We supply search and bomb-disposal equipment to police units and army engineers.
They want a small tracked robot with front flippers, a wheel kit, a five-axis arm with gripper and a camera mast, to inspect and move suspect objects from a distance.

1. Volume: 100 robots a year.
2. Ready to drive, with the arm folded and the camera up, it fits a van bay 750 mm long, 550 mm wide and 850 mm high.
3. It weighs no more than 25 kg with its battery, so that one person can unload it.
4. The gripper lifts 5 kg. The fingers reach 850 mm from the arm's shoulder, and 1.1 m above the ground. Tell us wherever the full load is not safe.
5. It grips pipes up to 80 mm in diameter, and can keep turning what it holds, as when unscrewing a cap.
6. It drives at 3.5 km/h or more, climbs and holds on a 30 degree ramp with its load, mounts a 150 mm step, and survives rolling off a 100 mm kerb.
7. It works for 2 hours on a charge at an average of 90 W, from a 25.2 V battery that is changed without tools.
8. It is sealed to IP65 and works from -20 to +60 °C.
9. A stop button on the robot cuts all drives. The loaded arm must not sink, and cameras and radio stay on.
10. The hull takes accessories that clamp to a MIL-STD-1913 rail, with at least 90 mm of rail.
11. Works cost is at most 30,000 euros. We are a machining and assembly shop. Moulds are bought outside and must pay for themselves within two years, spares included.

---

## What 5 kg at arm's length asks

I set the links at 300, 417 and 250 mm: 967 mm from shoulder to fingertips. A gripped load hangs 27 mm short of the tips. At full stretch 5 kg would ask 49 N × 0.94 m = 46 N·m of the shoulder, and the arm's own weight adds about 25, so 71 N·m. The brief asks for 850 mm, so the load chart ends there for 5 kg: 49 N × 0.823 m + 25 = 65 N·m.

The other cases use 26.6 kg: about 21.6 kg of robot by my tally of pieces, plus the load. A 30 degree ramp then pulls back with 130 N. Rolling off a kerb puts an estimated 900 N on one wheel.

## Wheels, tracks and flippers on four axles

Hull, main track, flipper and wheel lie side by side on the same axle lines, 470 mm wide in all. Flippers on their own axle ahead of the tracks would save width, but add at least one sprocket with its track, 121 mm. The length would grow from 636 to 757 mm, too long for the bay.

Two drives would be cheaper than four. On 152 mm wheels the ramp asks 130 N × 0.076 m = 9.9 N·m. Two gearmotors give 5.4 N·m continuously, four give 10.8. So each axle has its own motor with a brake. The rear pair also drives the main tracks, the front pair the flipper tracks.

A wheel's load acts far outboard of its bearings. At the rear, 900 N × 126.5/41 puts 2.8 kN on the outer bearing, which bears 4.5 kN. The front axle bends most at its outer bush: 900 N × 64 mm on a 15 mm section is 174 MPa, where annealed stainless 303 yields at about 240. The notch at the axle's sharp-cornered collar has yet to be worked out.

## Flippers and jaws that hold without a brake

Both must stay put with the power off. A strain wave gear would need a brake. A single-start worm of 4.8 degrees lead, about 45% efficient, cannot be driven backwards by a steady load. The same design of worm, motor and bearings serves each flipper and the gripper, which helps the cost. A tolerance ring lets a flipper slip at 33 N·m when the robot lands on it.

## Arm joints without play

The same worm gearing in the shoulder would have 0.15 mm of play at 22.6 mm radius, or 6 mm at the fingertips. Turret, shoulder, elbow and wrist therefore use strain wave sets with crossed roller bearings. Turret and elbow share one size.

At the shoulder, the elbow's frameless motor on the axis would give 0.44 × 160 × 0.8 = 56 N·m. A 0.26 N·m motor below the gear, with a 34:16 belt, reaches the gear set's own limit of 64.

| Axis | Needs, N·m | Rated / peak |
|---|---|---|
| Axle, each, on the ramp | 2.5 on wheels, 3.7 on main tracks alone | 2.7 / 7 |
| Flipper, each, lifting the nose with the arm folded | 10.5 | 19 / 25 |
| Turret, 5 kg at 850 mm on a 15° side slope | 17 | 42 / 54 |
| Shoulder, 5 kg at 850 mm | 65 | 64 / 92 |
| Elbow | 41 | 42 / 54 |
| Wrist | 12 | 13 / 28 |
| Roll, load 40 mm off centre | 2.0 | 2.4 / 4.8 |
| Jaws together, load in the notches, friction 0.5 | 6.1 | 8 / 13 |
| Mast, 1 kg at 0.25 m | 2.5 | 6 / 11 |
| Pan and tilt, 0.5 kg at 71 mm | 0.35 | 2.4 / 4.8 |

The 32 × 1.5 mm upper arm tube carries about 59 N·m beyond its spigot: 59,000/1,047 mm³ = 56 MPa. The turret bearing sees about 2 × 65/0.058 = 2.2 kN; its maker must confirm the rating.

## The camera rides on the elbow

A mast on the deck would stand in the arm's sweep. On the elbow axis the camera rises with the arm, and its own actuator keeps it upright or folds it onto the upper arm. The price is one more powered axis.

## What is cut, printed and moulded

At 100 robots a year, only running gear and the rubber jaw pads can repay moulds: they wear, and each robot has four wheel rims and six toothed sprockets. Whether they do so within two years isn't shown: mould prices must be set against 200 robots' pieces and spares. Plastic covers are needed once or twice per robot, so they are printed.

| Pieces | Material | Process and what it asks |
|---|---|---|
| Side plates, arm housings, gripper block | 6061 | milled or turned; bearing seats in one set-up where possible |
| Deck, belly, lid, flipper plates | 6061 | laser-cut, so flat |
| Rear axles, output hubs, fingers | 7075 | turned or milled |
| Front axles, rotor shafts | stainless 303 | turned |
| Worms; their wheels | hardened stainless 420; phosphor bronze | turned; hobbed with a special small hob |
| Plastic covers, camera housing, tip idlers | PA12 | nylon powder printing |
| Sprockets, rims, track guides | PA6-GF30 | injection moulded, 0.6° draft; driven ones on metal hubs |
| Tracks; jaw pads; tyres | EPDM on polyester cords; EPDM; natural rubber | pressed |

Gearmotors, gear sets, bearings, brakes, cameras, radio and battery are bought.

## Cables outside the main joints

Each main joint's shaft is solid and carries an encoder magnet on its end, so no cable can pass through. Round PUR cables loop outside, in sealed glands, and the turret is limited to ±90 degrees. The gripper must turn endlessly, so its motor is fed through a slip ring.

## Building and servicing

Each side plate is fitted with its corners and motors, then joined by the turret beam and three board rails. End covers, deck, radio and main board follow, then the belly hatch and running gear. Arm joints are built on the bench and mounted in turn.

No wire goes to the hatch; with the battery lifted out, 14 screws open it to every fuse and plug of the main board. The rear corners slide 1.5 mm either way to tension the main tracks. Their screws are reached through holes in the drive sprocket, with the wheel off.

## Check against the brief

| Target | Verdict |
|---|---|
| Van bay | Met: 636 × 470 × 770 mm in 750 × 550 × 850 |
| 25 kg | Met on estimate: 19 kg planned, 21.6 by tally; weigh the first one |
| 5 kg payload | Missed to the side and rear beyond 0.45 m; ahead it goes out to 850 mm, slowly and briefly, see below |
| Reach | Met with the flippers' tips down: 967 mm for 850; grip centre 1.24 m high for 1.1 |
| 80 mm pipe, endless turning | Met: the hooks close behind the middle of an 89 mm pipe; slip ring |
| 3.5 km/h | Met: 4.0 on tracks, 5.3 on wheels |
| 30° ramp | Short climb met at peak torque: 28 N·m for 9.9 on wheels, 14 for 7.4 on the main tracks alone. Long climb not shown: on wheels 10.8 N·m leaves 0.9 for rolling resistance, to be measured; the main tracks alone give 5.4 continuously for 7.4, so on tracks the flipper tracks must drive too. Holding torque met: brakes give 0.2 × 26 = 5.2 N·m an axle for at most 3.7. Grip and tipping to be tested |
| 150 mm step | To be tested; a flipper at 45° lifts its tip axle to 198 mm |
| 100 mm kerb | To be tested |
| 2 hours | To be tested warm, missed at -20 °C: 25.2 V × 7.6 Ah/90 W = 2.1 h with a new, warm pack, and less at -20 °C; cold costs more than the 6% to spare, so the pack must grow by its maker's cold curve, and in weight; motors and turret beam hem it in, so it grows upward, under a lid raised on a frame |
| Battery without tools | Met: four thumb screws |
| IP65, -20 to +60 °C | To be tested; at +60 °C the hull's own heat takes the battery past the usual 60 °C limit of lithium-ion cells, so it needs cells rated higher |
| Stop button | Arm met, gripper roll missed, see below: brakes hold 99 N·m at the shoulder, 48 at the elbow, 40 at the wrist; the stop relays cut every drive's 24 V, and cameras and radio are fed ahead of them |
| Rail | Met: 105 mm for 90 |
| 30,000 euros | Not costed; printed covers, shared worm drives and few moulds serve it |

The main trade-off is a long arm on a short hull. With the flippers up, 5 kg is safe only with the arm folded, and even the empty arm must not reach out. With their tips down I estimate 5 kg within 0.45 m of the turret all round and 0.75 m ahead. At full reach, 5 kg straight ahead would have only 17 mm in hand against tipping. The chart therefore ends for 5 kg at the 850 mm of the brief, 117 mm sooner: 5 × 117/26.6 = 22 mm more, so 39 mm in hand. That lift must be slow and brief, since the shoulder's 65 N·m is still just over its rating. Farther out ahead, and to the side, the chart allows 1.8 kg. To the rear it allows only 1 kg beyond 0.45 m: the empty arm stretched back puts the centre of mass about 88 mm behind the hull's middle, and with the load it lies at (21.6 × 88 + 1 × 922)/22.6 = 125 mm, 25 mm short of the rear axle. The controller enforces this chart, which is for level ground, and shrinks it with the slope: it stops the arm 15 mm short of any tipping line. The chart still needs testing. We must also ask the buyer whether it will do; if not, the stance must grow into the 114 mm of length and 80 mm of width left in the bay. To the right, 40 mm more would still be too little for 5 kg at 850 mm, so the turret, now 70 mm right of the middle, must also move inward.

The cable loops bend tighter than usual and are wearing parts. Roll, pan and tilt have no brakes, so an off-centre load may turn the gripper after a stop. The roll actuator must therefore get a power-off brake, which makes it longer and heavier. Elbow and wrist have 1 N·m each to spare, on masses still to be weighed, so the hand may grow by at most 1 N·m/49 N = 20 mm, less for the brake's own weight. A longer hand also has less room over nose and deck. The brake should therefore go back into the wrist body, where actuator, slip ring and cables have to be laid out anew round its maker's sizes.

Roll brake and larger pack, with cells rated above 60 °C, are not in the model below yet. They, the costing and the open sums and tests above hold up the release.

design.py (build123d, millimetres) builds the pieces and their assembly, and ends with product, the parts list, where each made piece names the folder of its shop programs. Its other words: bodies: what moves as one, the first standing still; joins: how the copies of a body hold; joints: a tree, each at 0 in the pose drawn; couples: gears, screws, belts and cables; rolls: how it runs on the floor; order: each copy with the way it comes from, and how far; show: about six seconds of the product at work; along: threaded on before the wire is fixed; yearly: how many are made in a year; spec: the ratings, loads, sizes and flows of such a product; drives: what moves each axis; tools: tool points with their payload; harnesses: wires and cables with their ends, holds and runs, cut to length. Part 1 of 5:

FILE: design.py
"""Tracked EOD robot with front flippers, wheel kit, five-axis arm, gripper and camera mast."""
from collections import defaultdict
from contextlib import contextmanager
from dataclasses import dataclass
from math import acos, atan2, cos, degrees, pi, radians, sin, sqrt, tan

from build123d import *


# ---- Pose, degrees
FLIPPER_UP = 17.5
UPPER_ARM_UP = 26.5  # above the rear horizontal
FOREARM_UP = 3.5
TOOL_DOWN = 54
JAW_OPEN = 4
MAST_LEAN = 26  # forward of upright

# ---- Threads: pitch, tap drill, clearance drill
METRIC = {2: (0.4, 1.6, 2.4), 2.5: (0.45, 2.05, 2.9), 3: (0.5, 2.5, 3.4), 4: (0.7, 3.3, 4.5), 5: (0.8, 4.2, 5.5),
          6: (1, 5, 6.6), 8: (1.25, 6.8, 9), 12: (1.75, 10.2, 12.5)}
COUNTERBORE = 7.5  # for M4 cap heads
PILOT = 2.3  # for 2.9 tapping screws in nylon
LEAD_IN = 0.5
DRAFT = 0.6  # degrees
SLIP = 0.04  # off a spigot's diameter
PRESS = 0.02  # on a shaft's diameter
HEX_PLAY = 0.05
FLAT_AT = 3.5  # of the flat on an 8 mm shaft
GROOVES = {1: (0.78, 1.3), 1.5: (1.15, 2), 2: (1.55, 2.6)}  # depth and width for each O-ring cord: 22% squeeze
RELIEFS = {1: 1, 1.5: 1, 2: 1.5}  # a bore is so much wider at its cross holes, which that cord passes untouched
RELIEF_L, RAMP = 7, 30  # length of the wider part, and degrees of the ramp behind it
END_FLOAT = 0.4  # of a shaft between two bearings in different housings
BOND_GAP = 0.03  # off a seat's diameter, for retaining compound
SPLIT_GAP = 0.2  # between two housings that clamp a circular spline
NIP = 0.15  # a roller bearing's rings stand so far out of their seats, and are clamped even when 0.12 under width

# ---- Hull
AXLE_Y, AXLE_Z = 150, 76
HULL_IN, HULL_OUT = 100, 108
FLOOR_Z, ROOF_Z = 36, 124
DECK_T, BELLY_T = 3, 2
DECK_Z = ROOF_Z + DECK_T
DECK_END, NOSE_Y = 186, 208
NOSE_Z = (58, 100)
SIDE_WEB = 2.5
EDGE_X = (HULL_IN + HULL_OUT) / 2
DECK_SCREWS_Y = (-176, -125, -75, 75, 125, 176)
BELLY_SCREWS_Y = (-176, -90, 0, 90, 176)
COVER_GASKET_T, COVER_GAP = 1.5, 1  # foam under the belly and the belt cover, free and as squeezed
BELLY_SPACER, TAB_INSERT, SILL_Y = (3.2, 5, COVER_GAP), (3, 4, 6), 173
COVER_TAB = (50, 180)  # x, y of the screws from deck and belly into an end cover
SEAM_BEAD = 1.5  # a square bead of silicone, which follows a nylon end cover as it shrinks and grows against the metal
BROW_Y, BROW_TOP, BROW_HALF = 216, 130, (38, 66)
NOSE_CAMERA_Z = 117.5
BEAM_Y, BEAM_T, BEAM_SCREWS_Y = (-62, 46), 10, (-34, 0, 34)
GUIDE_SCREWS = [(y, z) for y in (-62, 62) for z in (-26, 26)]  # about the axle line
BATTERY, BATTERY_Y, TRAY_T = (124, 54, 88), -97, 4
BATTERY_SOCKET, PLUG_RECESS = (-38, 0, 68), 48  # a finger fits on each side of the plug
FINGER_WELL, LIFTING_BAR = (64, 48, 20), (14, 4)
LID, LID_Y, LID_T = (156, 116), -119, 4
GASKET_T, LID_SPACER = 3, (4.3, 8, 2)  # gasket and pads are squeezed by a third
BATTERY_PAD, BATTERY_PAD_X = (22, 88), 47
LID_SCREWS, LID_NUT_HOLE = [(x, y) for x in (-70, 70) for y in (LID_Y - 47, LID_Y + 47)], 5.4
RAIL_L, RAIL_SCREWS_Y, RAIL_FOOT = 105, (-149, -89), 4
RADIO, RADIO_AT = (62, 84, 36), (6, 12)
RADIO_SCREWS = [(RADIO_AT[0] + x, RADIO_AT[1] + y) for x in (-22, 22) for y in (-47, 47)]
RADIO_JACK = (22, 0)
RADIO_SEAL, SEALING_WASHER = 52, (4.5, 6, 1)
HOOD_X, HOOD_Y, HOOD_H, HOOD_TOP_X = (-33, 80), (-50, 76), 47, 44
HOOD_SCREWS = [(66, -34), (66, 62), (-26, 69)]
VENT_AT = (54, -8)  # the hull breathes under the radio cover, out of mud and water jets
VENT_THREAD, VENT_PITCH, VENT_STUD, VENT_FLATS, VENT_H, VENT_NUT_H = 12, 1.5, 10, 17, 6, 5  # M12 x 1.5 bulkhead vent
ARM_SOCKET, MAIN_SWITCH = (91.5, -52), (-72, 62)
ARM_SOCKET_D, ARM_FLANGE, ARM_FLANGE_SCREWS = 17, (22, 3.5), [(x, y) for x in (-8, 8) for y in (-8, 8)]  # M17 flange socket
STOP_BUTTON = (34, 108)
ANTENNA_X, ANTENNA_Y, ANTENNA_BASE_H, WHIP_H, WHIP_TIP = 89, 114, 52, 132, 48
MAIN_BOARD, MAIN_BOARD_Z, BOARD_T = (170, 130), 86, 1.6  # it hangs face down, with its fuses, cell and plugs toward the belly
BOARD_RAIL, BOARD_PAD = 8, (7, 3)  # side of a square rail; diameter and height of its pads
BOARD_PADS_X, BOARD_RAILS_Y = (-80, 0, 80), (-60, 0, 60)
MAIN_BOARD_HOLES = [(x, y) for x in BOARD_PADS_X for y in BOARD_RAILS_Y]
RESISTOR, RESISTOR_FOOT, RESISTOR_AT, RESISTOR_SCREWS = (25, 38, 12), 2, (83, 22), ((0, -15), (0, 15))  # SOT-227
CELL_AT, CELL_HOLES = (34, -27), ((-23.2, 6), (23.2, -6))  # the backup cell's holder
RADIO_PINS = ["+12V", "GND", "RADIO_TX", "RADIO_RX", "VIDEO", "GND"]
STOP_PINS = ["+12V", "STOP_1", "+12V", "STOP_2"]
DRIVE_BUS = ["GND", "DRIVE_CAN_H", "DRIVE_CAN_L", "+24V_AXLE_BRAKES"]  # after each drive's own supply
MAIN_SOCKETS = {"J1": (-64, 12), "J2": (-62, 54), "J3": (64, 54), "J4": (-42, -55), "J5": (42, -55), "J6": (-40, 58), "J7": (42, 58),
                "J8": (-72, -14), "J9": (72, -14), "J10": (-25, -58), "J11": (18, 59), "J12": (-12, -58), "J13": (18, -58), "J14": (64, -55)}

# ---- Corners: z is the distance from the hull's middle plane
TRACTION_D, TRACTION_L, TRACTION_FACE, TRACTION_PILOT, TRACTION_PCD, TRACTION_HEX = 44, 63, 74, 22, 32, 8
TRACTION_BRAKE = (39, 10)  # behind the motor
CASE_FLOOR = 77
CORNER_D, CORNER_FLANGE_D, CORNER_FACE, MOUNT_BORE = 50, 76, 114, 44
CORNER_SPIGOT, MOUNT_FLANGE_D = 50, 70  # the spigot passes the side plate and centres the motor mount or the worm case
CORNER_SCREWS = [(x, y) for x in (-29, 29) for y in (-10, 10)]
BEARINGS = {"6805": (25, 37, 7, 28.8), "688": (8, 16, 5, 10.6), "685": (5, 11, 5, 6.9)}
WHEEL_BEARING, IDLER_BEARING = (25, 42, 9, 31), (50, 65, 7, 55.2)  # 900 N on a wheel puts 2.8 kN on the first, which bears 4.5 at rest
FRONT_BEARINGS_Z, REAR_BEARINGS_Z, IDLER_BEARINGS_Z = (98, 134), (82, 122), (120, 137)
SHAFT_D, SHAFT_SHOULDER, SEAL_LAND = 25, 29, 32
SEAL_AT, CORNER_END, LAND_END = 10.6, 15, 16  # beyond the floor of a wheel bearing's seat
SNAP_RING = (49, 53.6, 1.5)  # it has no lugs, which would touch the idler bearing's outer ring
SHAFT_END, SHAFT_FLANGE_D, SHAFT_FLANGE_Z, SHAFT_PCD = 79, 54, FRONT_BEARINGS_Z[1] + LAND_END, 45
AXLE_D, AXLE_ENDS, AXLE_COLLAR, AXLE_COLLAR_D = 15, (76.5, 207.5), (160.7, 164), 28
REAR_SEAT, REAR_SEAT_Z = 20, (REAR_BEARINGS_Z[1] + LAND_END, 161)  # the rear axle under its sprocket
REAR_FILLETS = ((REAR_SEAT - SLIP, REAR_SEAT_Z[0], 1), (AXLE_D - SLIP, REAR_SEAT_Z[1], 1.6))
THRUST_WASHER = (16, 30, 1.5)  # between the front axle's collar and the flipper shaft, with 0.2 of float
AXLE_KEY, AXLE_KEY_Z = (5, 5, 40), 185  # DIN 6885
CLUTCH, CLUTCH_Z = (23.5, SHAFT_D + PRESS, 10), 85  # a tolerance ring, which lets a flipper slip when the robot lands on it
BUSH, AXLE_SEAL = (15, 17, 15), (15, 21, 3)
IDLER_SEAT = IDLER_BEARING[1] - 0.08

# ---- Worm gearing of flippers and jaws
MODULE, WORM_PD, LEAD_ANGLE, BACKLASH = 1.25, 15, 4.8, 0.15
FACE_MODULE = MODULE / cos(radians(LEAD_ANGLE))
WORM_LEAD = round(pi * FACE_MODULE, 2)
WORM_THREAD, WORM_SHOULDER, WORM_END, WORM_NECK, WORM_HEX = 9, 16, 23, 11, 4
WORM_BEARING = (8, 22, 7, 13)  # angular contact, face to face: each bears 4 kN of thrust, and gets 1.5 kN at most
WORM_MOTOR_TORQUE, WORM_EFFICIENCY = 1.2, 0.45  # N m; hardened steel on bronze
WORM_SEAT = WORM_BEARING[1] - PRESS / 2
WORM_PLATE = (30, 26, 4)
WORM_PLATE_SCREWS = [(x, y) for x in (-11.5, 11.5) for y in (-8.5, 8.5)]
SMALL_MOTOR_D, SMALL_MOTOR_L, SMALL_MOTOR_PILOT, SMALL_MOTOR_PCD = 22, 56, 10, 17
FLIPPER_TEETH, FLIPPER_WHEEL_Z, WHEEL_BOSS = 36, 87, 32
FINGER_TEETH = 17
WORM_WHEEL_W, THROAT_W = 10, 7
FLIPPER_CENTRES = round((WORM_PD + FLIPPER_TEETH * FACE_MODULE) / 2, 1)
FINGER_CENTRES = round((WORM_PD + FINGER_TEETH * FACE_MODULE) / 2, 1)

# ---- Tracks, flippers, wheels
TRACK_PITCH, BAND_T, LUG_H, CLEAT_H, CLEAT_EVERY = 20, 4, 3.5, 1.2, 3
SPROCKET_TEETH, TIP_TEETH = 18, 9
SPROCKET_R, TIP_R = (n * TRACK_PITCH / (2 * pi) for n in (SPROCKET_TEETH, TIP_TEETH))
MAIN_TRACK_Z, FLIPPER_TRACK_Z = (113, 151), (160.5, 180.5)
FLIPPER_L = 172.6  # a track of 31 pitches
TRACK_STRETCH = 1
CARCASS_T, CARCASS_COVER = 0.8, 1.5  # the cords on a track's pitch line, and the rubber over their outer edge
CORNER_TAKE_UP, TIP_TAKE_UP = 1.5, 3  # corners and tip axles slide so far in to fit a track, and out to tension it
GUIDE_LIP = 4  # it holds a track by its lugs, and stays 3.5 under the tread of a loaded one
SPROCKET_WEB = 2.5  # backs a sprocket's rim between its spokes
KEY_HOLE = 5.5  # in the drive sprocket, for a 3 mm hexagon key to the rear corner's screws
FLANGE_PCD, FLANGE_SEAT, FLANGE_FOOT = 86, 148, 3  # of the screws in a main sprocket's outer flange
FLIPPER_PLATE_T, FLIPPER_BORE, FLIPPER_GAP = 3, 35, (159, 182)
FLIPPER_SCREWS = [(x, side * y) for x, y in ((58, 34), (82, 30), (106, 26), (130, 22)) for side in (-1, 1)]
WHEEL_D, WHEEL_Z, WHEEL_HUB_Z, HUB_D = 152, (189, 235), (186, 208), 33
INSERT_D, INSERT_L, INSERT_WAIST, INSERT_PROUD = 26, 22, (24.5, 4), 1  # knurled metal hubs that wheels and sprockets are moulded on
HUB_SET_SCREW_Z = 174
RIM_D, TREAD_H, TREAD_BLOCKS = 132, 4, 20

# ---- Arm
TURRET_AT, TURRET_Z, SHOULDER_Z = (-70, -18), 205, 297
UPPER_ARM_L, FOREARM_L, TOOL_L = 300, 417, 250
FOOT, FOOT_SCREWS, TURRET_HOLE = (70, 84, 6), [(x, y) for x in (-24.5, 24.5) for y in (-36, 36)], 53
YOKE_T, YOKE_H, YOKE_EAR = 9, 32, (7, 32)
COLUMN_HALF = 24
COLUMN_L = SHOULDER_Z - TURRET_Z - YOKE_T
SHOULDER_FACE = 31  # from the turret axis to the shoulder's output face
YOKE_SCREWS_Z, YOKE_SCREW_UP = (21, 33), 7
TUBE_D, THIN_TUBE_D, TUBE_WALL = 32, 25, 1.5
SPIGOT_L, GLUE_GAP, COLLAR_STEP, COLLAR_L = 22, 0.1, 2, 8
TUBE_PLAY = 0.25  # off a spigot, for the scatter of a drawn tube's bore
NECK = 41  # from a joint's axis to where a link clears its housing
TUBE_START = 56  # from a joint's axis to the end of its tube
ROOT_T = 8
ARM_BAND, ARM_BAND_AT = (TUBE_D, TUBE_D + 2, 22), 175  # under a cable tie, which it keeps from sliding
UPPER_TUBE_AT_SHOULDER, UPPER_TUBE_AT_ELBOW = 10, 22.5  # tube centres along the joint axes
FOREARM_TUBE_AT_ELBOW, FOREARM_TUBE_AT_WRIST, MAST_TUBE_AT_ELBOW = -18, 74, 130
FOREARM_ROOT_D, REDUCER_AT, REDUCER_L, WRIST_TUBE_START = 54, 246, 16, 48
GUARD_D, GUARD_Z = 88, (12, 17)
INPUT_SEAT, INPUT_LIP = BEARINGS["688"][1] - PRESS / 2, 0.8  # the bearing is pressed home against the lip
SET_SCREW, SCREW_FLAT, GENERATOR_KEY = (3, 4), (0.5, 3.6), (3, 3, 10)  # depth and width of the flat under a set screw; DIN 6885
GENERATOR_SCREWS = (135, 225)
OUTPUT_PILOT = 12
SLEEVE_WALL, SLEEVE_LAP, SLEEVE_SEAL = 3, 14, 4
ELBOW_SLEEVE_END, MAST_PLATE_T = 120, 4
WRIST_SLEEVE_END = 110
GLAND_RIB_W, ELBOW_RIB_D, WRIST_RIB_D = 14, 56, 48  # inside a sleeve, for the glands' threads
ELBOW_GLANDS, ELBOW_GLAND_Z = {"in": 230, "forearm": 45}, 101
WRIST_GLANDS, WRIST_GLAND_Z = {"in": 120, "out": 235}, 91.5
CAP_SCREWS = (90, 210, 330)
BRAKE_D, BRAKE_L, BRAKE_PCD = 32, 12, 26
SERVO_BOARD_D, SERVO_BOARD_PCD, SERVO_BOARD_LIFT, LEAD_R = 49, 42, 16, 17.6
MAGNET, MAGNET_SUNK, MAGNET_GAP = (6, 2.5), 2, 2  # it gives the encoder 30 mT through the board
SERVO_SOCKETS = {"J1": (-17.5, 2), "J2": (17.5, 2), "J3": (0, 14), "J4": (-8, -12), "J5": (9.5, -12)}
BUS = ["+24V", "GND", "CAN_H", "CAN_L", "+12V", "BACKUP", "VIDEO_HAND", "CAMERA_GND", "VIDEO_MAST", "+24V_BRAKES", "+24V", "GND", "+24V", "GND"]
BRANCH = ["+24V_BRANCH", "GND", "CAN_H", "CAN_L", "+12V", "CAMERA_GND", "VIDEO_HAND", "VIDEO_MAST"]
INPUT_PLATE_Z, SHOULDER_BOARD_LIFT, BELT_COVER_Z = 65, 12, (78, 101)
SHOULDER_MOTOR, SHOULDER_MOTOR_PCD, SHOULDER_MOTOR_FACE = (36, 52), 25, INPUT_PLATE_Z - 4
SHOULDER_BRAKE = (48, 14, 4)  # diameter, length, foot; it sits on the gear's input shaft, so the belt holds nothing at rest
SHOULDER_BRAKE_Z, SPLINE_SCREW_Z = INPUT_PLATE_Z - SHOULDER_BRAKE[1], 55
SHOULDER_POST = SHOULDER_BRAKE[1] - SHOULDER_BRAKE[2] + SHOULDER_BOARD_LIFT
PULLEY_TEETH, BELT_PITCH, BELT_CENTRES, PULLEY_W = (34, 16), 3, 56.3, 8.5  # 7 teeth mesh and bear 0.7 N m, twice the motor's peak
SHOULDER_MOTOR_PILOT, SHOULDER_MOTOR_SHAFT, BELT_SETTING = 16, 5, 1.1  # the motor slides so far to tension the belt
SHOULDER_BOARD_TURN = 60  # one of its posts stands between the belt's runs, and two behind the large pulley
MOTOR_SCREW_WELL = (33, 1.8)  # keeps the heads of the motor's screws under the belt
INPUT_BEARING_Z = SHOULDER_BRAKE_Z - 5.7
BELT_COVER_SCREWS = [(x * side, y) for x, y in ((18.5, -77.5), (24.4, 24.4)) for side in (-1, 1)]

# ---- Wrist and gripper: lengths along the tool from the wrist axis
WRIST_R, WRIST_W, WRIST_FLOOR, TOOL_PLANE = 34, 43, 5, -23.5
WRIST_LID_SCREWS = ((-26, 28), (-20.5, -20.5), (20, -22), (20, 22))
WRIST_GLAND_ANGLE, WRIST_CAMERA_AT = 255, -24
CAMERA_BUSH = (2.5, 7, 8)
SERVO_D, SERVO_L, SERVO_FLANGE, SERVO_FLANGE_Z, SERVO_PCD, SERVO_BORE = 34, 38, 37, (12, 15), 18, 7
SERVO_SCREWS = [(x, y) for x in (-15, 15) for y in (-15, 15)]
ROLL_FACE = WRIST_R + SERVO_FLANGE_Z[1]
ROLL_BEARING, ROLL_HOUSING, ROLL_HUB_L = (25, 37, 10, 30), 40, 11.5  # its two rows bear 40 N m of tilt; 5 kg in the jaws asks 9
KNUCKLE, BLOCK, FINGER_W = 161, (54, 32), 18
KNUCKLE_HEX, JOURNAL_D = 7, 12
FORK_R, FORK_W, FORK_GAP, FORK_DEPTH, FORK_L = 8.6, 30, 20.1, 26, 34  # a finger's fork straddles the shut case of its worm wheel
CHEEK = FORK_GAP / 2 - 0.15
WHEEL_POCKET, POCKET_FLOOR = (11, 30), 5
KNUCKLE_COVER, KNUCKLE_COVER_SCREWS = (19, 44, 2), [(x, y) for x in (-6.3, 6.3) for y in (-18.5, 18.5)]
GRIPPER_BORE, GRIPPER_LAP = (49, 28, 6.5), 10
NECK_D, NECK_L, NECK_FLOOR = 28, 21, 7.5
FINGER_L, PAD_T, PAD_START, PINCH_L, HOOK_ANGLE = TOOL_L - KNUCKLE, 3, 36, 7, 40
GRIP_AT = KNUCKLE + 62  # the middle of a 60 mm pipe in the fingers' notches
CAMERA = (56, 32, 27)  # sealed camera: across, deep, high
CAMERA_SCREWS, CAMERA_BACK = ((-14, 0), (14, 0)), 5

# ---- Mast: lengths from the elbow axis
MAST_SERVO, MAST_OUTPUT_D, MAST_SERVO_BORE = (52, 42), 40, 10
MAST_CASE_PCD, MAST_OUTPUT_PCD, MAST_PILOT = 42, 30, 1.5
PAN_FACE, TILT_AT, MAST_TOP = 150, 303, 329
PAN_BOX, PAN_WALL = (40, 66), 2.5
PAN_LID_SCREWS = [(y, z) for y in (-27, 27) for z in (44, 104, 164)]
TIE_BRIDGE = 95
HEAD_D, HEAD_WALL, HEAD_OFFSET, HEAD_ENDS = 68, 3, 36, (-48, 48)
BEZEL_BORE, BEZEL_T = 54, 2.5
LAMP_D, LAMP_L, LAMP_AT = 22, 26, (17.5, 53)
HEAD_KNOB, HEAD_KNOB_AT = (13, 14), (-42, 56)
ZOOM_BLOCK = (32, 42, 58)


@dataclass(frozen=True)
class Gear:
    """A strain wave joint. z runs from the output face toward the motor"""
    size: int
    ratio: int
    motor: float  # N m, continuous
    steady: float  # N m, the most that the gear set bears on average
    peak: float  # N m, at the servo board's current limit
    od: float  # circular spline
    width: float
    pcd: float
    cup: float  # flexspline
    boss: float
    boss_t: float
    boss_bore: float
    boss_pcd: float
    boss_screws: int
    boss_thread: int  # class 12.9: their friction alone holds 1.5 times the peak torque
    hub: float  # wave generator
    hub_h: float
    shaft: float
    link_pcd: float
    link_thread: int
    spline_screws: int
    roller: tuple  # crossed roller bearing: bore, outside, width
    stator: tuple = ()  # outside, stack, rotor outside, rotor bore

    case = property(lambda g: g.od + 8)
    bore = property(lambda g: g.roller[0])
    flange = property(lambda g: g.bore + 28)
    roller_z = property(lambda g: ROLLER_BACK - g.roller[2])
    face = property(lambda g: g.roller_z + NIP)
    abutment = property(lambda g: (g.roller[0] + g.roller[1]) // 2 + 3)  # of the bearing's outer ring
    teeth_d = property(lambda g: g.size * 2.54)
    seat = property(lambda g: CUP_Z + g.cup)
    back = property(lambda g: g.seat + g.width)
    split = property(lambda g: round(g.seat + g.width / 2 + 0.3))
    hub_top = property(lambda g: g.back + g.hub_h)
    stator_z = property(lambda g: g.hub_top - 3)  # its windings lie round the wave generator's hub
    wall = property(lambda g: g.stator_z + g.stator[1] + 7.5)
    rear = property(lambda g: g.wall + 6)
    bearing_z = property(lambda g: g.rear - INPUT_LIP - BEARINGS["688"][2])
    link_screws = property(lambda g: g.boss_screws)

    def rated(self, belt=1):
        return int(min(self.steady, self.motor * belt * self.ratio * GEAR_EFFICIENCY))


@dataclass(frozen=True)
class Gland:
    """As tightened on its round cable."""
    cable: float
    thread: int
    pitch: float
    stud: float
    flats: float
    high: float
    seat: tuple  # diameter and depth of the spot face under it in a round wall


BUS_GLAND, BRANCH_GLAND = Gland(6.6, 12, 1.5, 7, 15, 21, (18, 1.3)), Gland(5, 8, 1.25, 4, 11, 13, (13, 0.8))

GEAR_EFFICIENCY = 0.8  # under load, at the 400 to 670 rpm of these inputs
RETAINER_Z, ROLLER_BACK, HUB_END, CUP_Z = 1, 13, 11, 15
RAU3005, RA5008 = (30, 41, 5), (50, 66, 8)
G14 = Gear(14, 100, 0.17, 14, 28, 50, 6, 44, 18.5, 23, 3, 11, 17, 6, 4, 14.6, 4, 6, 24, 3, 6, RAU3005, (38, 12, 23, 12))
G17 = Gear(17, 120, 0.44, 51, 54, 60, 6.5, 54, 21.4, 27.2, 3.6, 11, 19, 6, 5, 18.8, 4.6, 8, 32, 4, 6, RA5008, (48, 16, 30, 16))
G20 = Gear(20, 160, 0.26, 64, 92, 70, 7.5, 62, 21.3, 32, 4.2, 16, 24, 8, 5, 20.9, 4.7, 9, 40, 4, 12, RA5008)

X, Y, Z = Vector(1, 0, 0), Vector(0, 1, 0), Vector(0, 0, 1)
ABOVE, BELOW = (Align.CENTER, Align.CENTER, Align.MIN), (Align.CENTER, Align.CENTER, Align.MAX)
CUT = Mode.SUBTRACT
SIDES = (-1, 1)


# ======== Places of holes and screws: z points out of the work

def frame(origin, z=Z, x=None):
    return Location(Plane(origin, x_dir=x, z_dir=z))


def polar(r, angle):
    return r * cos(radians(angle)), r * sin(radians(angle))


def spots(points, z, way=Z):
    return [frame((x, y, z), way, X) for x, y in points]


def ring(pcd, count, z, start=0, way=Z):
    return spots([polar(pcd / 2, start + 360 * k / count) for k in range(count)], z, way)


def radial(d, z, angles):
    return [frame((*polar(d / 2, a), z), (*polar(1, a), 0), Z) for a in angles]


def sunk(places, depth):
    return [place * Pos(0, 0, -depth) for place in places]


def within(outer, places):
    return [outer * place for place in places]


# ======== Features, added to the part that is being built

def turned(profile, mode=Mode.ADD, fillets=()):
    """Revolves (diameter, z) corners about z; a third number breaks that corner. fillets: diameter, z and radius."""
    corners = [Vector(p[0] / 2, p[1]) for p in profile]
    points = []
    for k, p in enumerate(profile):
        here, beside = corners[k], (corners[k - 1], corners[(k + 1) % len(corners)])
        points += [here + (other - here).normalized() * p[2] for other in beside] if len(p) > 2 else [here]
    with BuildSketch(Plane.XZ) as section:
        Polygon(*points, align=None)
        for d, z, r in fillets:
            fillet(section.vertices().sort_by_distance((d / 2, z))[0], r)
    revolve(section.sketch, Axis.Z, mode=mode)


def rod(d, z0, z1, at=((0, 0),), mode=Mode.ADD, on=Location()):
    with Locations(*[on * Pos(x, y, min(z0, z1)) for x, y in at]):
        Cylinder(d / 2, abs(z1 - z0), align=ABOVE, mode=mode)


def slab(xs, ys, zs, r=0, mode=Mode.ADD, on=Plane.XY):
    with BuildSketch(on.offset(min(zs))) as outline:
        with Locations((sum(xs) / 2, sum(ys) / 2)):
            size = abs(xs[1] - xs[0]), abs(ys[1] - ys[0])
            RectangleRounded(*size, r) if r else Rectangle(*size)
    extrude(outline.sketch, abs(zs[1] - zs[0]), dir=on.z_dir, mode=mode)


def outline(points, r=0, mode=Mode.ADD):
    """A polygon with rounded corners, in the sketch that is being built."""
    area = sum(a[0] * b[1] - a[1] * b[0] for a, b in zip(points, [*points[1:], points[0]]))
    with BuildSketch() as shape:
        Polygon(*(points if area > 0 else points[::-1]), align=None)
        if r:
            fillet(shape.vertices(), r)
    add(shape.sketch, mode=mode)


def prism(points, zs, r=0, mode=Mode.ADD, on=Plane.XY):
    with BuildSketch(on.offset(min(zs))) as section:
        outline(points, r)
    extrude(section.sketch, abs(zs[1] - zs[0]), dir=on.z_dir, mode=mode)


def hexagon(flats, z0, z1, mode=Mode.ADD):
    prism([polar(flats / 2 / cos(pi / 6), 60 * k) for k in range(6)], (z0, z1), mode=mode)


def drill(places, d, depth, point=False):
    with Locations(*places):
        Cylinder(d / 2, depth, align=BELOW, mode=CUT)
    if point:
        with Locations(*sunk(places, depth)):
            Cone(0, d / 2, d / 2 / tan(radians(70)), align=BELOW, mode=CUT)


def clear(places, size, depth):
    drill(places, METRIC[size][2], depth)


def tap(places, size, depth, blind=False):
    pitch, core, _ = METRIC[size]
    drill(places, size, depth)
    if blind:
        drill(places, core, depth + 2 * pitch, point=True)


def countersink(places, size, depth):
    """For ISO 10642 heads."""
    clear(places, size, depth)
    mouth, hole = 1.14 * size, METRIC[size][2] / 2
    with Locations(*places):
        Cone(hole, mouth, mouth - hole, align=BELOW, mode=CUT)


def lead_in(d, z, way=1, on=Location()):
    """Breaks the mouth of a bore that opens that way along z."""
    with Locations(on * frame((0, 0, z), Z * way, X)):
        Cone(d / 2, d / 2 + LEAD_IN, LEAD_IN, align=BELOW, mode=CUT)


def ring_groove(d, bore, z, cord=1):
    """Corners, from z upward, of the O-ring groove in a spigot that enters that bore."""
    depth, width = GROOVES[cord]
    return [(d, z), (bore - 2 * depth, z), (bore - 2 * depth, z + width), (d, z + width)]


def relieved_mouth(bore, z, way, cord=1, length=RELIEF_L):
    """The stepped mouth of a sealed bore that opens that way along z"""
    wide, on, depth = bore + RELIEFS[cord], frame((0, 0, z), Z * way, X), length + 0.2
    drill([on], wide, depth)
    with Locations(*sunk([on], depth)):
        Cone(bore / 2, wide / 2, RELIEFS[cord] / 2 / tan(radians(RAMP)), align=BELOW, mode=CUT)
    lead_in(wide, z, way)


def spigot_step(d, z, way, cord=1, length=RELIEF_L):
    """Corners, from the shoulder at z that way along, of the part of a spigot that fills such a mouth."""
    return [(d + RELIEFS[cord], z), (d + RELIEFS[cord], z + way * length, 0.3), (d, z + way * length)]


def keyseat(d, key, z):
    width, height, length = key
    with BuildSketch(Plane((d / 2 - 0.6 * height, 0, z), x_dir=Z, z_dir=X)) as slot:
        SlotOverall(length, width - PRESS)
    extrude(slot.sketch, height, mode=CUT)


def keyway(d, key, zs):
    width, height, _ = key
    slab((0, d / 2 + 0.4 * height + 0.3), (-width / 2 - 0.02, width / 2 + 0.02), zs, mode=CUT)


def gland_place(gland, d, z, angle):
    return radial(d - 2 * gland.seat[1], z, [angle])[0]


def gland_seats(gland, places, depth):
    """Tapped holes, each with a flat for its gland's sealing ring."""
    drill(sunk(places, -2), gland.seat[0], 2)
    tap(places, gland.thread, depth)


def gland_rib(bore, inside, z):
    half = GLAND_RIB_W / 2
    turned([(bore, z - half), (bore, z + half), (inside, z + half), (inside, z - half)])


def slots(points, d, travel, zs):
    """Holes that are drawn out by travel to each side along x."""
    with BuildSketch(Plane.XY.offset(zs[0])) as holes:
        with Locations(*points):
            SlotCenterToCenter(2 * travel, d)
    extrude(holes.sketch, zs[1] - zs[0], mode=CUT)


def tube_screws(end, d=TUBE_D):
    """The two cross screws of a tube whose end lies at that place, with z into the tube."""
    return within(end, radial(d, SPIGOT_L / 2, (90, 270)))


def tube_spigot(end, d=TUBE_D, collar=None):
    """A round collar and the hollow spigot that a tube is bonded onto."""
    inside = d - 2 * TUBE_WALL - TUBE_PLAY
    rod(collar or d + 2 * COLLAR_STEP - 1, -COLLAR_L, 0, on=end)
    rod(inside, 0, SPIGOT_L - LEAD_IN, on=end)
    with Locations(end * Pos(0, 0, SPIGOT_L)):
        Cone(inside / 2, inside / 2 - LEAD_IN, LEAD_IN, align=BELOW)
    drill([end * Pos(0, 0, SPIGOT_L)], d - 12, SPIGOT_L + 4, point=True)
    tap(tube_screws(end, d), 4, 8)


# ======== Hull

def hull_profile(inset=0):
    """y, z of one end of the hull, from the roof round the nose to the floor."""
    slant = 0.42 * inset
    return [(DECK_END - slant, ROOF_Z - inset), (NOSE_Y - inset, NOSE_Z[1] - slant),
            (NOSE_Y - inset, NOSE_Z[0] + slant), (DECK_END - slant, FLOOR_Z + inset)]


SIDE_T = HULL_OUT - HULL_IN
SIDE_BEAM_SCREWS = spots([(y, ROOF_Z - BEAM_T / 2 - AXLE_Z) for y in BEAM_SCREWS_Y], SIDE_T)
DECK_SCREWS = [(side * EDGE_X, y) for side in SIDES for y in DECK_SCREWS_Y]
BELLY_SCREWS = [(side * EDGE_X, y) for side in SIDES for y in BELLY_SCREWS_Y]
TAB_SCREWS = [(side * COVER_TAB[0], end * COVER_TAB[1]) for side in SIDES for end in SIDES]
TRAY_SCREWS = [(side * (BATTERY[0] / 2 + 6), BATTERY_Y + y) for side in SIDES for y in (-12, 20)]
RAIL_AXIS = BOARD_PAD[1] + BOARD_RAIL / 2
SIDE_RAIL_SCREWS = spots([(y, MAIN_BOARD_Z + RAIL_AXIS - AXLE_Z) for y in BOARD_RAILS_Y], SIDE_T)


def make_side_plate():
    """x along the hull, y up from the axle line, z outward from the inner face."""
    end = [(y, z - AXLE_Z) for y, z in hull_profile()]
    top, bottom = ROOF_Z - AXLE_Z, FLOOR_Z - AXLE_Z
    with BuildPart() as plate:
        prism(end + [(-x, y) for x, y in end[::-1]], (0, SIDE_T))
        for xs in ((-112, -67), (-55, -5), (5, 55), (67, 112)):  # pockets
            slab(xs, (bottom + 10, top - 11), (0, SIDE_T - SIDE_WEB), 7, CUT)
        for way in SIDES:  # the corners' flanges cover these slots
            slots([(way * AXLE_Y, 0)], CORNER_SPIGOT, CORNER_TAKE_UP, (0, SIDE_T))
            slots([(way * AXLE_Y + x, y) for x, y in CORNER_SCREWS], METRIC[4][2], CORNER_TAKE_UP, (0, SIDE_T))
        countersink(SIDE_BEAM_SCREWS + SIDE_RAIL_SCREWS, 4, SIDE_T)
        tap(spots(GUIDE_SCREWS, SIDE_T), 4, SIDE_T)
        tap([frame((x, top, SIDE_T / 2), Y) for x in DECK_SCREWS_Y], 3, 7, blind=True)
        tap([frame((x, bottom, SIDE_T / 2), -Y) for x in BELLY_SCREWS_Y], 3, 7, blind=True)
    return plate.part


def make_turret_beam():
    """Carries the arm's moment into both side plates"""
    with BuildPart() as beam:
        slab((-HULL_IN, HULL_IN), BEAM_Y, (0, BEAM_T))
        slab((-36, HOOD_SCREWS[0][0] + 3), (BEAM_Y[0] + 12, BEAM_Y[1] - 10), (0, BEAM_T), 8, CUT)
        rod(TURRET_HOLE, 0, BEAM_T, [TURRET_AT], CUT)
        tap(within(Pos(TURRET_AT), spots(FOOT_SCREWS, BEAM_T)), 5, BEAM_T)
        slab((ARM_SOCKET[0] - 11, HULL_IN + 10), (BEAM_Y[0] - 10, ARM_SOCKET[1] + 12), (0, BEAM_T), 7, CUT)  # clears the arm's socket
        tap([frame((side * HULL_IN, y, BEAM_T / 2), X * side) for side in SIDES for y in BEAM_SCREWS_Y], 4, 7.2, blind=True)
        tap(within(Pos(RESISTOR_AT), spots(RESISTOR_SCREWS, BEAM_T)), 4, BEAM_T)
    return beam.part


def make_board_rail():
    """Spans the hull and carries the main board, which lies on z = 0"""
    (d, high), half = BOARD_PAD, BOARD_RAIL / 2
    pads = [(x, 0) for x in BOARD_PADS_X]
    with BuildPart() as rail:
        slab((-HULL_IN, HULL_IN), (-half, half), (high, high + BOARD_RAIL))
        rod(d, 0, high, pads)
        tap(spots(pads, 0, -Z), 3, high + BOARD_RAIL)
        tap([frame((side * HULL_IN, 0, RAIL_AXIS), X * side) for side in SIDES], 4, 7.2, blind=True)
    return rail.part


def make_deck():
    with BuildPart() as deck:
        slab((-HULL_OUT, HULL_OUT), (-DECK_END, DECK_END), (0, DECK_T), 2)
        half_x, half_y = BATTERY[0] / 2 + 1.5, BATTERY[1] / 2 + 1.5
        slab((-half_x, half_x), (BATTERY_Y - half_y, BATTERY_Y + half_y), (0, DECK_T), 3, CUT)
        rod(RADIO_SEAL - 4, 0, DECK_T, [RADIO_AT], CUT)
        rod(TURRET_HOLE, 0, DECK_T, [TURRET_AT], CUT)
        clear(within(Pos(TURRET_AT), spots(FOOT_SCREWS, DECK_T)), 5, DECK_T)
        clear(spots(DECK_SCREWS + TAB_SCREWS, DECK_T), 3, DECK_T)
        clear(spots([(-ANTENNA_X, ANTENNA_Y), (ANTENNA_X, ANTENNA_Y)], DECK_T), 12, DECK_T)
        rod(ARM_SOCKET_D, 0, DECK_T, [ARM_SOCKET], CUT)
        tap(within(Pos(ARM_SOCKET), spots(ARM_FLANGE_SCREWS, DECK_T)), 2.5, DECK_T)
        drill(spots([MAIN_SWITCH, STOP_BUTTON], DECK_T), 16.2, DECK_T)  # IEC 60947-5-1 panel hole
        drill(spots(LID_SCREWS, DECK_T), LID_NUT_HOLE, DECK_T)
        tap(spots(RADIO_SCREWS + HOOD_SCREWS, DECK_T), 3, DECK_T)
        clear(spots([VENT_AT], DECK_T), VENT_THREAD, DECK_T)
    return deck.part


def make_belly_plate():
    """The service hatch, to which no wire goes"""
    with BuildPart() as belly:
        slab((-HULL_OUT, HULL_OUT), (-DECK_END, DECK_END), (0, BELLY_T), 2)
        clear(spots(BELLY_SCREWS + TAB_SCREWS + TRAY_SCREWS, BELLY_T), 3, BELLY_T)
    return belly.part


def make_belly_gasket():
    """Stays on the hatch, and seals again each time"""
    with BuildPart() as gasket:
        slab((-HULL_OUT, HULL_OUT), (-DECK_END, DECK_END), (0, COVER_GASKET_T), 2)
        slab((2 - HULL_IN, HULL_IN - 2), (-SILL_Y, SILL_Y), (0, COVER_GASKET_T), 3, CUT)
        drill(spots(BELLY_SCREWS + TAB_SCREWS, COVER_GASKET_T), BELLY_SPACER[1], COVER_GASKET_T)
    return gasket.part


COVER_CAMERA = frame((0, BROW_Y - 3 - CAMERA[1] + CAMERA_BACK, NOSE_CAMERA_Z), -Z, -X)


def make_end_cover():
    """Nose and tail: a shell between the side plates, with a brow over the driving camera."""
    half, wall, back = HULL_IN - 0.1, 3, DECK_END - 2
    lip = wall - SEAM_BEAD
    with BuildPart() as cover:
        prism([(back, ROOF_Z), *hull_profile(), (back, FLOOR_Z)], (-half, half), on=Plane.YZ)
        sections = []
        for y, top, foot in ((DECK_END + 0.3, BROW_TOP, 80), (BROW_Y, BROW_TOP - 3, 86)):
            with BuildSketch(Plane.XZ.offset(-y), mode=Mode.PRIVATE) as brow:
                side = [(BROW_HALF[1] - 8, foot), (BROW_HALF[1], NOSE_Z[1] + 3), (BROW_HALF[0], top)]
                outline(side + [(-x, z) for x, z in side[::-1]], 3)
            sections.append(brow.sketch)
        loft(sections)
        prism([(back, ROOF_Z - wall), *hull_profile(wall), (back, FLOOR_Z + wall)], (-half + wall, half - wall), mode=CUT, on=Plane.YZ)
        slab((-half, half), (back, AXLE_Y + MOUNT_FLANGE_D / 2 + CORNER_TAKE_UP + 0.5), (AXLE_Z - 17, AXLE_Z + 17), mode=CUT)  # room for the corners to slide
        for zs in ((ROOF_Z - 10, ROOF_Z), (FLOOR_Z, FLOOR_Z + 10)):  # screw tabs
            for side in SIDES:
                slab((side * COVER_TAB[0] - 6, side * COVER_TAB[0] + 6), (COVER_TAB[1] - 5, DECK_END), zs)
        slab((-COVER_TAB[0], COVER_TAB[0]), (COVER_TAB[1] - 1, DECK_END + 8), (NOSE_CAMERA_Z, ROOF_Z))
        slab((-half, half), (SILL_Y, DECK_END), (FLOOR_Z, FLOOR_Z + wall))  # sill for the belly's gasket
        slab((-half, half), (back - SEAM_BEAD, back), (ROOF_Z - wall, ROOF_Z))  # ledge and rebates for the bead along deck and side plates
        slab((-half, half), (back - SEAM_BEAD, back), (ROOF_Z - SEAM_BEAD, ROOF_Z), mode=CUT)
        rebate = [(SILL_Y, ROOF_Z - lip), *hull_profile(lip), (SILL_Y, FLOOR_Z + lip)]
        for side in SIDES:
            prism(rebate, (side * (half - SEAM_BEAD), side * half), mode=CUT, on=Plane.YZ)
        tabs = [(side * COVER_TAB[0], COVER_TAB[1]) for side in SIDES]
        drill(spots(tabs, ROOF_Z), PILOT, 8.5)
        drill(spots(tabs, FLOOR_Z, -Z), TAB_INSERT[1], TAB_INSERT[2] + 1.5)
        wide, low = CAMERA[0] / 2 + 0.3, NOSE_CAMERA_Z - CAMERA[2] - 0.3
        slab((-wide, wide), (back - 6, BROW_Y - 2.8), (low, NOSE_CAMERA_Z), mode=CUT)
        slab((-wide + 2, wide - 2), (low + 2, NOSE_CAMERA_Z - 2), (-BROW_Y, -back), 4, CUT, Plane.XZ)  # window
        drill(within(COVER_CAMERA, spots(CAMERA_SCREWS, 0)), PILOT, ROOF_Z - NOSE_CAMERA_Z)
    return cover.part


def make_battery_tray():
    x, y = BATTERY[0] / 2 + 0.4, BATTERY[1] / 2 + 0.4
    ears = [(px, py - BATTERY_Y) for px, py in TRAY_SCREWS]
    with BuildPart() as tray:
        slab((-x - 2, x + 2), (-y - 2, y + 2), (0, 36), 5)
        rod(9, 0, 10, ears)
        slab((-x, x), (-y, y), (TRAY_T, 36), 3, CUT)
        slab((-x + 12, x - 12), (-y + 10, y - 10), (0, TRAY_T), 5, CUT)
        drill(spots(ears, 10), PILOT, 10)
    return tray.part


def make_battery_lid():
    with BuildPart() as lid:
        slab((-LID[0] / 2, LID[0] / 2), (-LID[1] / 2, LID[1] / 2), (0, LID_T), 6)
        clear(spots([(x, y - LID_Y) for x, y in LID_SCREWS], LID_T), 4, LID_T)
        tap(spots([(0, y - LID_Y) for y in RAIL_SCREWS_Y], LID_T), 4, LID_T)
    return lid.part


def make_lid_gasket():
    x, y = BATTERY[0] / 2 + 1.5, BATTERY_Y - LID_Y + BATTERY[1] / 2 + 1.5
    with BuildPart() as gasket:
        slab((-LID[0] / 2, LID[0] / 2), (-LID[1] / 2, LID[1] / 2), (0, GASKET_T), 6)
        slab((-x, x), (-y, y), (0, GASKET_T), 3, CUT)
        drill(spots([(px, py - LID_Y) for px, py in LID_SCREWS], GASKET_T), LID_SPACER[1], GASKET_T)
    return gasket.part


def make_battery_pad():
    """Foam under the lid that presses the pack into its tray, whichever way round the lid lies"""
    x, y = (size / 2 for size in BATTERY_PAD)
    with BuildPart() as pad:
        slab((-x, x), (-y, y), (0, GASKET_T), 4)
    return pad.part


def make_radio_cover():
    def section(inset):
        return [(HOOD_X[0] + inset, 0), (HOOD_X[1] - inset, 0), (HOOD_X[1] - inset, 10 - 0.4 * inset),
                (HOOD_TOP_X - 0.4 * inset, HOOD_H - inset), (HOOD_X[0] + inset, HOOD_H - inset)]
    wall = 2.5
    with BuildPart() as cover:
        prism(section(0), (-HOOD_Y[1], -HOOD_Y[0]), on=Plane.XZ)
        fillet(cover.edges().filter_by(lambda e: e.center().Z > 1), 4)
        prism(section(wall), (-HOOD_Y[1] + wall, -HOOD_Y[0] - wall), mode=CUT, on=Plane.XZ)
        for x, y in HOOD_SCREWS:  # screw wells
            rod(10, 0, HOOD_H - 1 if x < HOOD_TOP_X else 28, [(x, y)])
        drill(spots(HOOD_SCREWS, HOOD_H), 6.5, HOOD_H - 5)
        clear(spots(HOOD_SCREWS, 5), 3, 5)
        rod(10.5, HOOD_H - wall, HOOD_H, [RADIO_JACK], CUT)
    return cover.part


# ======== Corner drives

SPIGOT_END = FRONT_BEARINGS_Z[0]


def corner_housing(bearings_z, nose=(), barrel=()):
    """nose, barrel: corners of its outside before the spigot and beyond the flange."""
    (first, second), (_, outside, width, _) = bearings_z, BEARINGS["6805"]
    small, large, floor, end = outside - PRESS, WHEEL_BEARING[1] - PRESS, first + width, second + CORNER_END
    turned([(small, first, LEAD_IN), *nose, (CORNER_SPIGOT - SLIP, SPIGOT_END, 0.3), (CORNER_SPIGOT - SLIP, HULL_OUT), (CORNER_FLANGE_D, HULL_OUT),
            (CORNER_FLANGE_D, CORNER_FACE, LEAD_IN), *barrel, (CORNER_D, end, LEAD_IN), (large, end, LEAD_IN), (large, second),
            (large - 4, second), (large - 4, floor + 3), (small - 3, floor + 3), (small - 3, floor), (small, floor)])


def make_corner_housing():
    """At the rear it reaches into the motor mount, to spread the axle's bearings."""
    nose = [(MOUNT_BORE - 1, REAR_BEARINGS_Z[0], LEAD_IN), (MOUNT_BORE - 1, SPIGOT_END)]
    with BuildPart() as housing:
        corner_housing(REAR_BEARINGS_Z, nose, [(CORNER_D, CORNER_FACE)])
        clear(spots(CORNER_SCREWS, CORNER_FACE), 4, CORNER_FACE - HULL_OUT)
    return housing.part


SNAP_RING_Z = IDLER_BEARINGS_Z[1] + IDLER_BEARING[2] + 0.2


def make_front_corner_housing():
    """It reaches out through the idler, which runs on it."""
    (groove, _, thick), shoulder, seat = SNAP_RING, CORNER_D + 3, IDLER_BEARINGS_Z[0]
    low, high = SNAP_RING_Z - 0.1, SNAP_RING_Z + thick
    with BuildPart() as housing:
        corner_housing(FRONT_BEARINGS_Z, barrel=[(shoulder, CORNER_FACE), (shoulder, seat), (CORNER_D, seat),
                                                 (CORNER_D, low), (groove, low), (groove, high), (CORNER_D, high)])
        tap(spots(CORNER_SCREWS, CORNER_FACE), 4, CORNER_FACE - HULL_OUT)
    return housing.part


TRACTION_SCREWS = ring(TRACTION_PCD, 4, CASE_FLOOR, 45)


def make_motor_mount():
    flange = HULL_IN - 6
    with BuildPart() as mount:
        turned([(TRACTION_PILOT, TRACTION_FACE, LEAD_IN), (MOUNT_BORE + 5, TRACTION_FACE, LEAD_IN), (MOUNT_BORE + 5, flange),
                (MOUNT_FLANGE_D, flange, LEAD_IN), (MOUNT_FLANGE_D, HULL_IN), (CORNER_SPIGOT, HULL_IN, 0.3), (CORNER_SPIGOT, SPIGOT_END - 0.3),
                (MOUNT_BORE, SPIGOT_END - 0.3), (MOUNT_BORE, CASE_FLOOR), (TRACTION_PILOT, CASE_FLOOR)])
        tap(spots(CORNER_SCREWS, HULL_IN), 4, HULL_IN - flange)
        countersink(TRACTION_SCREWS, 3, CASE_FLOOR - TRACTION_FACE)
    return mount.part


def worm_plate_screws(z):
    return [place for end in SIDES for place in spots(WORM_PLATE_SCREWS, end * z, Z * end)]


def worm_seat(on):
    """The bore for a worm's two bearings, and the holes for its two plates."""
    rod(WORM_SEAT, -WORM_END, WORM_END, mode=CUT, on=on)
    for end in SIDES:
        lead_in(WORM_SEAT, end * WORM_END, end, on)
    tap(within(on, worm_plate_screws(WORM_END)), 3, 5, blind=True)


def make_worm_case():
    top, step = FLIPPER_CENTRES + WORM_PLATE[0] / 2, FLIPPER_CENTRES - WORM_PLATE[0] / 2 - 0.6
    side = [(16, -29), (34, -15), (34, step), (WORM_END, step), (WORM_END, top)]
    with BuildPart() as case:
        prism(side + [(-x, y) for x, y in side[::-1]], (TRACTION_FACE, HULL_IN))
        rod(CORNER_SPIGOT, CASE_FLOOR, HULL_IN, mode=CUT)
        lead_in(CORNER_SPIGOT, HULL_IN)
        rod(TRACTION_PILOT, TRACTION_FACE, CASE_FLOOR, mode=CUT)
        worm_seat(frame((0, FLIPPER_CENTRES, FLIPPER_WHEEL_Z), X, Y))
        clear(spots(CORNER_SCREWS, HULL_IN), 4, HULL_IN - TRACTION_FACE)
        countersink(TRACTION_SCREWS, 3, CASE_FLOOR - TRACTION_FACE)
    return case.part


SMALL_MOTOR_SCREWS = ring(SMALL_MOTOR_PCD, 2, 0, 0, -Z)


def make_worm_cap():
    """Holds a worm's bearing in, and shuts that end of its bore."""
    long, wide, thick = WORM_PLATE
    with BuildPart() as cap:
        slab((-long / 2, long / 2), (-wide / 2 + 0.2, wide / 2 - 0.2), (0, thick), 3)
        rod(WORM_BEARING[3] + 1, 0, 0.5, mode=CUT)  # clears the inner ring
        clear(spots(WORM_PLATE_SCREWS, thick), 3, thick)
    return cap.part


def make_worm_plate():
    """Holds the other bearing in, and carries the motor."""
    with BuildPart() as plate:
        add(make_worm_cap())
        rod(SMALL_MOTOR_PILOT, 0, WORM_PLATE[2], mode=CUT)
        countersink(SMALL_MOTOR_SCREWS, 2, WORM_PLATE[2])
    return plate.part

WORM_TIP, WORM_ROOT = WORM_PD + 2 * MODULE, WORM_PD - 2.5 * MODULE


def worm_gap(d):
    """Width of the worm's groove at a diameter."""
    return WORM_LEAD / 2 + (d - WORM_PD) * tan(radians(20))


def make_worm():
    journal, neck = WORM_BEARING[0], WORM_NECK
    half = [(WORM_TIP, WORM_THREAD, 1), (neck, WORM_THREAD), (neck, WORM_SHOULDER - 0.05), (journal, WORM_SHOULDER - 0.05),
            (journal, WORM_END - 0.2, LEAD_IN), (0, WORM_END - 0.2)]
    with BuildPart() as turn:
        with BuildLine():
            path = Helix(WORM_LEAD, WORM_LEAD, WORM_PD / 2)
        with BuildSketch(Plane.XZ):
            outline([(d / 2, side * worm_gap(d) / 2) for d, side in ((WORM_ROOT, -1), (WORM_TIP + 0.6, -1), (WORM_TIP + 0.6, 1), (WORM_ROOT, 1))])
        sweep(path=path, is_frenet=True)
    with BuildPart() as worm:
        turned([(d, -z, *edge) for d, z, *edge in half[::-1]] + half)
        for k in range(-3, 3):
            with Locations((0, 0, k * WORM_LEAD)):
                add(turn.part, mode=CUT)
        drill(spots([(0, 0)], WORM_END), WORM_HEX + HEX_PLAY, 8, point=True)
        hexagon(WORM_HEX + HEX_PLAY, WORM_END - 0.2 - 1.5 * WORM_HEX, WORM_END, CUT)
    return worm.part


def throat(z):
    """How far a worm wheel's teeth rise round the worm, so far from its middle plane."""
    return WORM_TIP / 2 - sqrt((WORM_TIP / 2) ** 2 - min(abs(z), THROAT_W / 2) ** 2)


def worm_wheel_rim(teeth):
    """Corners of the throated blank, from one face to the other."""
    heights = [-WORM_WHEEL_W / 2, *[THROAT_W * k / 4 for k in range(-2, 3)], WORM_WHEEL_W / 2]
    return [(teeth * FACE_MODULE + 2 * MODULE + 2 * throat(z), z) for z in heights]


def worm_wheel_teeth(teeth):
    """Right-hand teeth about z = 0, one of them on +x. They wrap round the worm and touch it along lines: about 500 MPa at rated torque."""
    pitch, half = teeth * FACE_MODULE / 2, WORM_WHEEL_W / 2
    base, involute = pitch * cos(radians(20)), lambda a: tan(a) - a

    def half_gap(r, z):
        gap = pi * FACE_MODULE / 2 + BACKLASH - 2 * throat(z) * tan(radians(20))
        return degrees(gap / (2 * pitch) - involute(radians(20)) + involute(acos(min(1, base / r))))
    sections = []
    for z in (-half - 0.1, *[THROAT_W * k / 4 for k in range(-2, 3)], half + 0.1):
        root, middle = pitch - 1.25 * MODULE + throat(z), 180 / teeth + degrees(z * tan(radians(LEAD_ANGLE)) / pitch)
        radii = [root + 2.6 * MODULE * k / 4 for k in range(5)]
        flanks = [[polar(r, middle + side * half_gap(r, z)) for r in radii] for side in SIDES]
        with BuildSketch(Plane.XY.offset(z), mode=Mode.PRIVATE) as section:
            with BuildLine():
                for flank, end in zip(flanks, (0, -1)):
                    Spline(*flank)
                    Line(flanks[0][end], flanks[1][end])
            make_face()
        sections.append(section.sketch)
    gap = loft(sections, ruled=True, mode=Mode.PRIVATE)
    turned([(0, -half), *worm_wheel_rim(teeth), (0, half)])
    with PolarLocations(0, teeth):
        add(gap, mode=CUT)


def make_flipper_worm_wheel():
    half, hub = WORM_WHEEL_W / 2, FRONT_BEARINGS_Z[0] - FLIPPER_WHEEL_Z
    with BuildPart() as wheel:
        worm_wheel_teeth(FLIPPER_TEETH)
        rod(WHEEL_BOSS, half, hub - 0.5)
        rod(SHAFT_SHOULDER - 0.5, half, hub)
        rod(CLUTCH[1], -half, hub, mode=CUT)
        lead_in(CLUTCH[1], hub)
    return wheel.part


CIRCLIPS = {25: (1.2, 23.9, 1.3), 15: (1, 14.3, 1.1)}  # DIN 471: thickness, groove diameter and width


def circlip_groove(size, z, d):
    """Corners of the groove for a circlip whose loaded face lies at z."""
    _, groove, width = CIRCLIPS[size]
    return [(d, z - width), (groove, z - width), (groove, z), (d, z)]


FLIPPER_HUB_SCREWS = ring(SHAFT_PCD, 6, FLIPPER_GAP[0])
AXLE_SEAL_Z = FLIPPER_GAP[0] - AXLE_SEAL[2] - 0.5
WHEEL_CLIP_Z, AXLE_CLIP_Z = FLIPPER_WHEEL_Z - WORM_WHEEL_W / 2, SHAFT_END - 0.2


def seal_land(d, bearings_z):
    """Corners of a shaft from its seat in the wheel bearing, with 0.2 of float, up a ramp for the seal's lip to the end of its land."""
    shoulder = bearings_z[1] + WHEEL_BEARING[2] + 0.2
    return [(d, shoulder), (SHAFT_SHOULDER, shoulder), (SEAL_LAND, bearings_z[1] + SEAL_AT), (SEAL_LAND, bearings_z[1] + LAND_END)]


def make_flipper_shaft():
    plate = FLIPPER_GAP[0] - FLIPPER_PLATE_T
    low, high = CLUTCH_Z - 0.1, CLUTCH_Z + CLUTCH[2] + 0.1
    with BuildPart() as shaft:
        turned([(BUSH[1], SHAFT_END, 0.3), (SHAFT_D, SHAFT_END, LEAD_IN), *circlip_groove(25, WHEEL_CLIP_Z, SHAFT_D),
                (SHAFT_D, low), (CLUTCH[0], low), (CLUTCH[0], high), (SHAFT_D, high), *seal_land(SHAFT_D, FRONT_BEARINGS_Z),
                (SHAFT_FLANGE_D, SHAFT_FLANGE_Z, LEAD_IN), (SHAFT_FLANGE_D, plate),
                (FLIPPER_BORE - 0.2, plate), (FLIPPER_BORE - 0.2, FLIPPER_GAP[0], LEAD_IN), (AXLE_SEAL[1], FLIPPER_GAP[0], 0.3),
                (AXLE_SEAL[1], AXLE_SEAL_Z), (BUSH[1], AXLE_SEAL_Z, 0.3)])
        tap(sunk(FLIPPER_HUB_SCREWS, FLIPPER_PLATE_T), 4, plate - SHAFT_FLANGE_Z)
    return shaft.part


def axle_ends():
    """The motor's hexagon socket inboard; keyseat and retaining thread for the wheel outboard."""
    inner, outer = AXLE_ENDS
    drill(spots([(0, 0)], inner, -Z), TRACTION_HEX + HEX_PLAY, 15, point=True)
    hexagon(TRACTION_HEX + HEX_PLAY, inner, inner + 1.5 * TRACTION_HEX, CUT)
    keyseat(AXLE_D, AXLE_KEY, AXLE_KEY_Z)
    tap(spots([(0, 0)], outer), 6, 12, blind=True)


def make_front_axle():
    (inner, outer), d = AXLE_ENDS, AXLE_D - SLIP
    with BuildPart() as axle:
        turned([(0, inner), (d, inner, 0.3), *circlip_groove(15, AXLE_CLIP_Z, d), (d, AXLE_COLLAR[0]), (AXLE_COLLAR_D, AXLE_COLLAR[0]),
                (AXLE_COLLAR_D, AXLE_COLLAR[1]), (d, AXLE_COLLAR[1]), (d, outer, LEAD_IN), (0, outer)])
        axle_ends()
    return axle.part


def make_rear_axle():
    (inner, outer), d, stout = AXLE_ENDS, AXLE_D - SLIP, REAR_SEAT - SLIP
    step, seat = REAR_BEARINGS_Z[0] - 4, SHAFT_D + PRESS / 2
    with BuildPart() as axle:
        turned([(0, inner), (18, inner, LEAD_IN), (18, step), (seat, step, LEAD_IN), *circlip_groove(25, REAR_BEARINGS_Z[0], seat),
                *seal_land(seat, REAR_BEARINGS_Z), (stout, REAR_SEAT_Z[0]), (stout, REAR_SEAT_Z[1], LEAD_IN), (d, REAR_SEAT_Z[1]),
                (d, outer, LEAD_IN), (0, outer)], fillets=REAR_FILLETS)
        axle_ends()
    return axle.part


# ======== Tracks, flippers and wheels

def drafted(d, length):
    """A moulded diameter, so far along its draft."""
    return round(d - 2 * length * tan(radians(DRAFT)), 2)


def sprocket_rim(teeth, zs, parting, wall=2.5, flange=None, web=0):
    """A toothed rim with a groove on +x; gives its inner radius, which is least at the parting. A web lies just beyond the parting."""
    r = teeth * TRACK_PITCH / (2 * pi) - BAND_T / 2
    floor = r - LUG_H - 0.4
    bore = round(2 * (floor - wall), 1)
    with BuildSketch(Plane.XY.offset(zs[0])) as rim:
        Circle(r)
        with PolarLocations(0, teeth):
            Polygon((floor, -2.6), (r + 0.5, -4.9), (r + 0.5, 4.9), (floor, 2.6), align=None, mode=CUT)
    extrude(rim.sketch, zs[1] - zs[0], taper=DRAFT)
    if flange:
        rod(flange[0], zs[0] - flange[1], zs[0])
    for end in {zs[0] - (flange[1] if flange else 0), zs[1]} - {parting}:
        depth = abs(parting - end) - (web if end > parting else 0)
        grow = depth * tan(radians(DRAFT))
        with BuildSketch(Plane((0, 0, end), X, Z * (parting - end))) as core:  # hollows the teeth
            Circle(bore / 2 + grow)
            with PolarLocations(r - wall - 3, teeth, 180 / teeth):
                Rectangle(6 + 2 * grow, 5.6 + 2 * grow)
        extrude(core.sketch, depth, taper=DRAFT, mode=CUT)
    return bore / 2


def spokes(reach, count, width, zs):
    """Ribs that thin from the first height to the second."""
    with BuildSketch(Plane((0, 0, zs[0]), X, Z * (zs[1] - zs[0]))) as star:
        with PolarLocations(reach / 2, count):
            Rectangle(reach + 2, width)
    extrude(star.sketch, abs(zs[1] - zs[0]), taper=DRAFT)


def boss(d, z0, z1, at=((0, 0),), mode=Mode.ADD):
    with Locations(*spots(at, z0, Z * (z1 - z0))):
        Cone(d / 2, drafted(d, abs(z1 - z0)) / 2, abs(z1 - z0), align=ABOVE, mode=mode)


SPROCKET_Z, SPROCKET_FLANGE = (MAIN_TRACK_Z[0] - 0.5, MAIN_TRACK_Z[1] + 0.5), (114, 2.5)
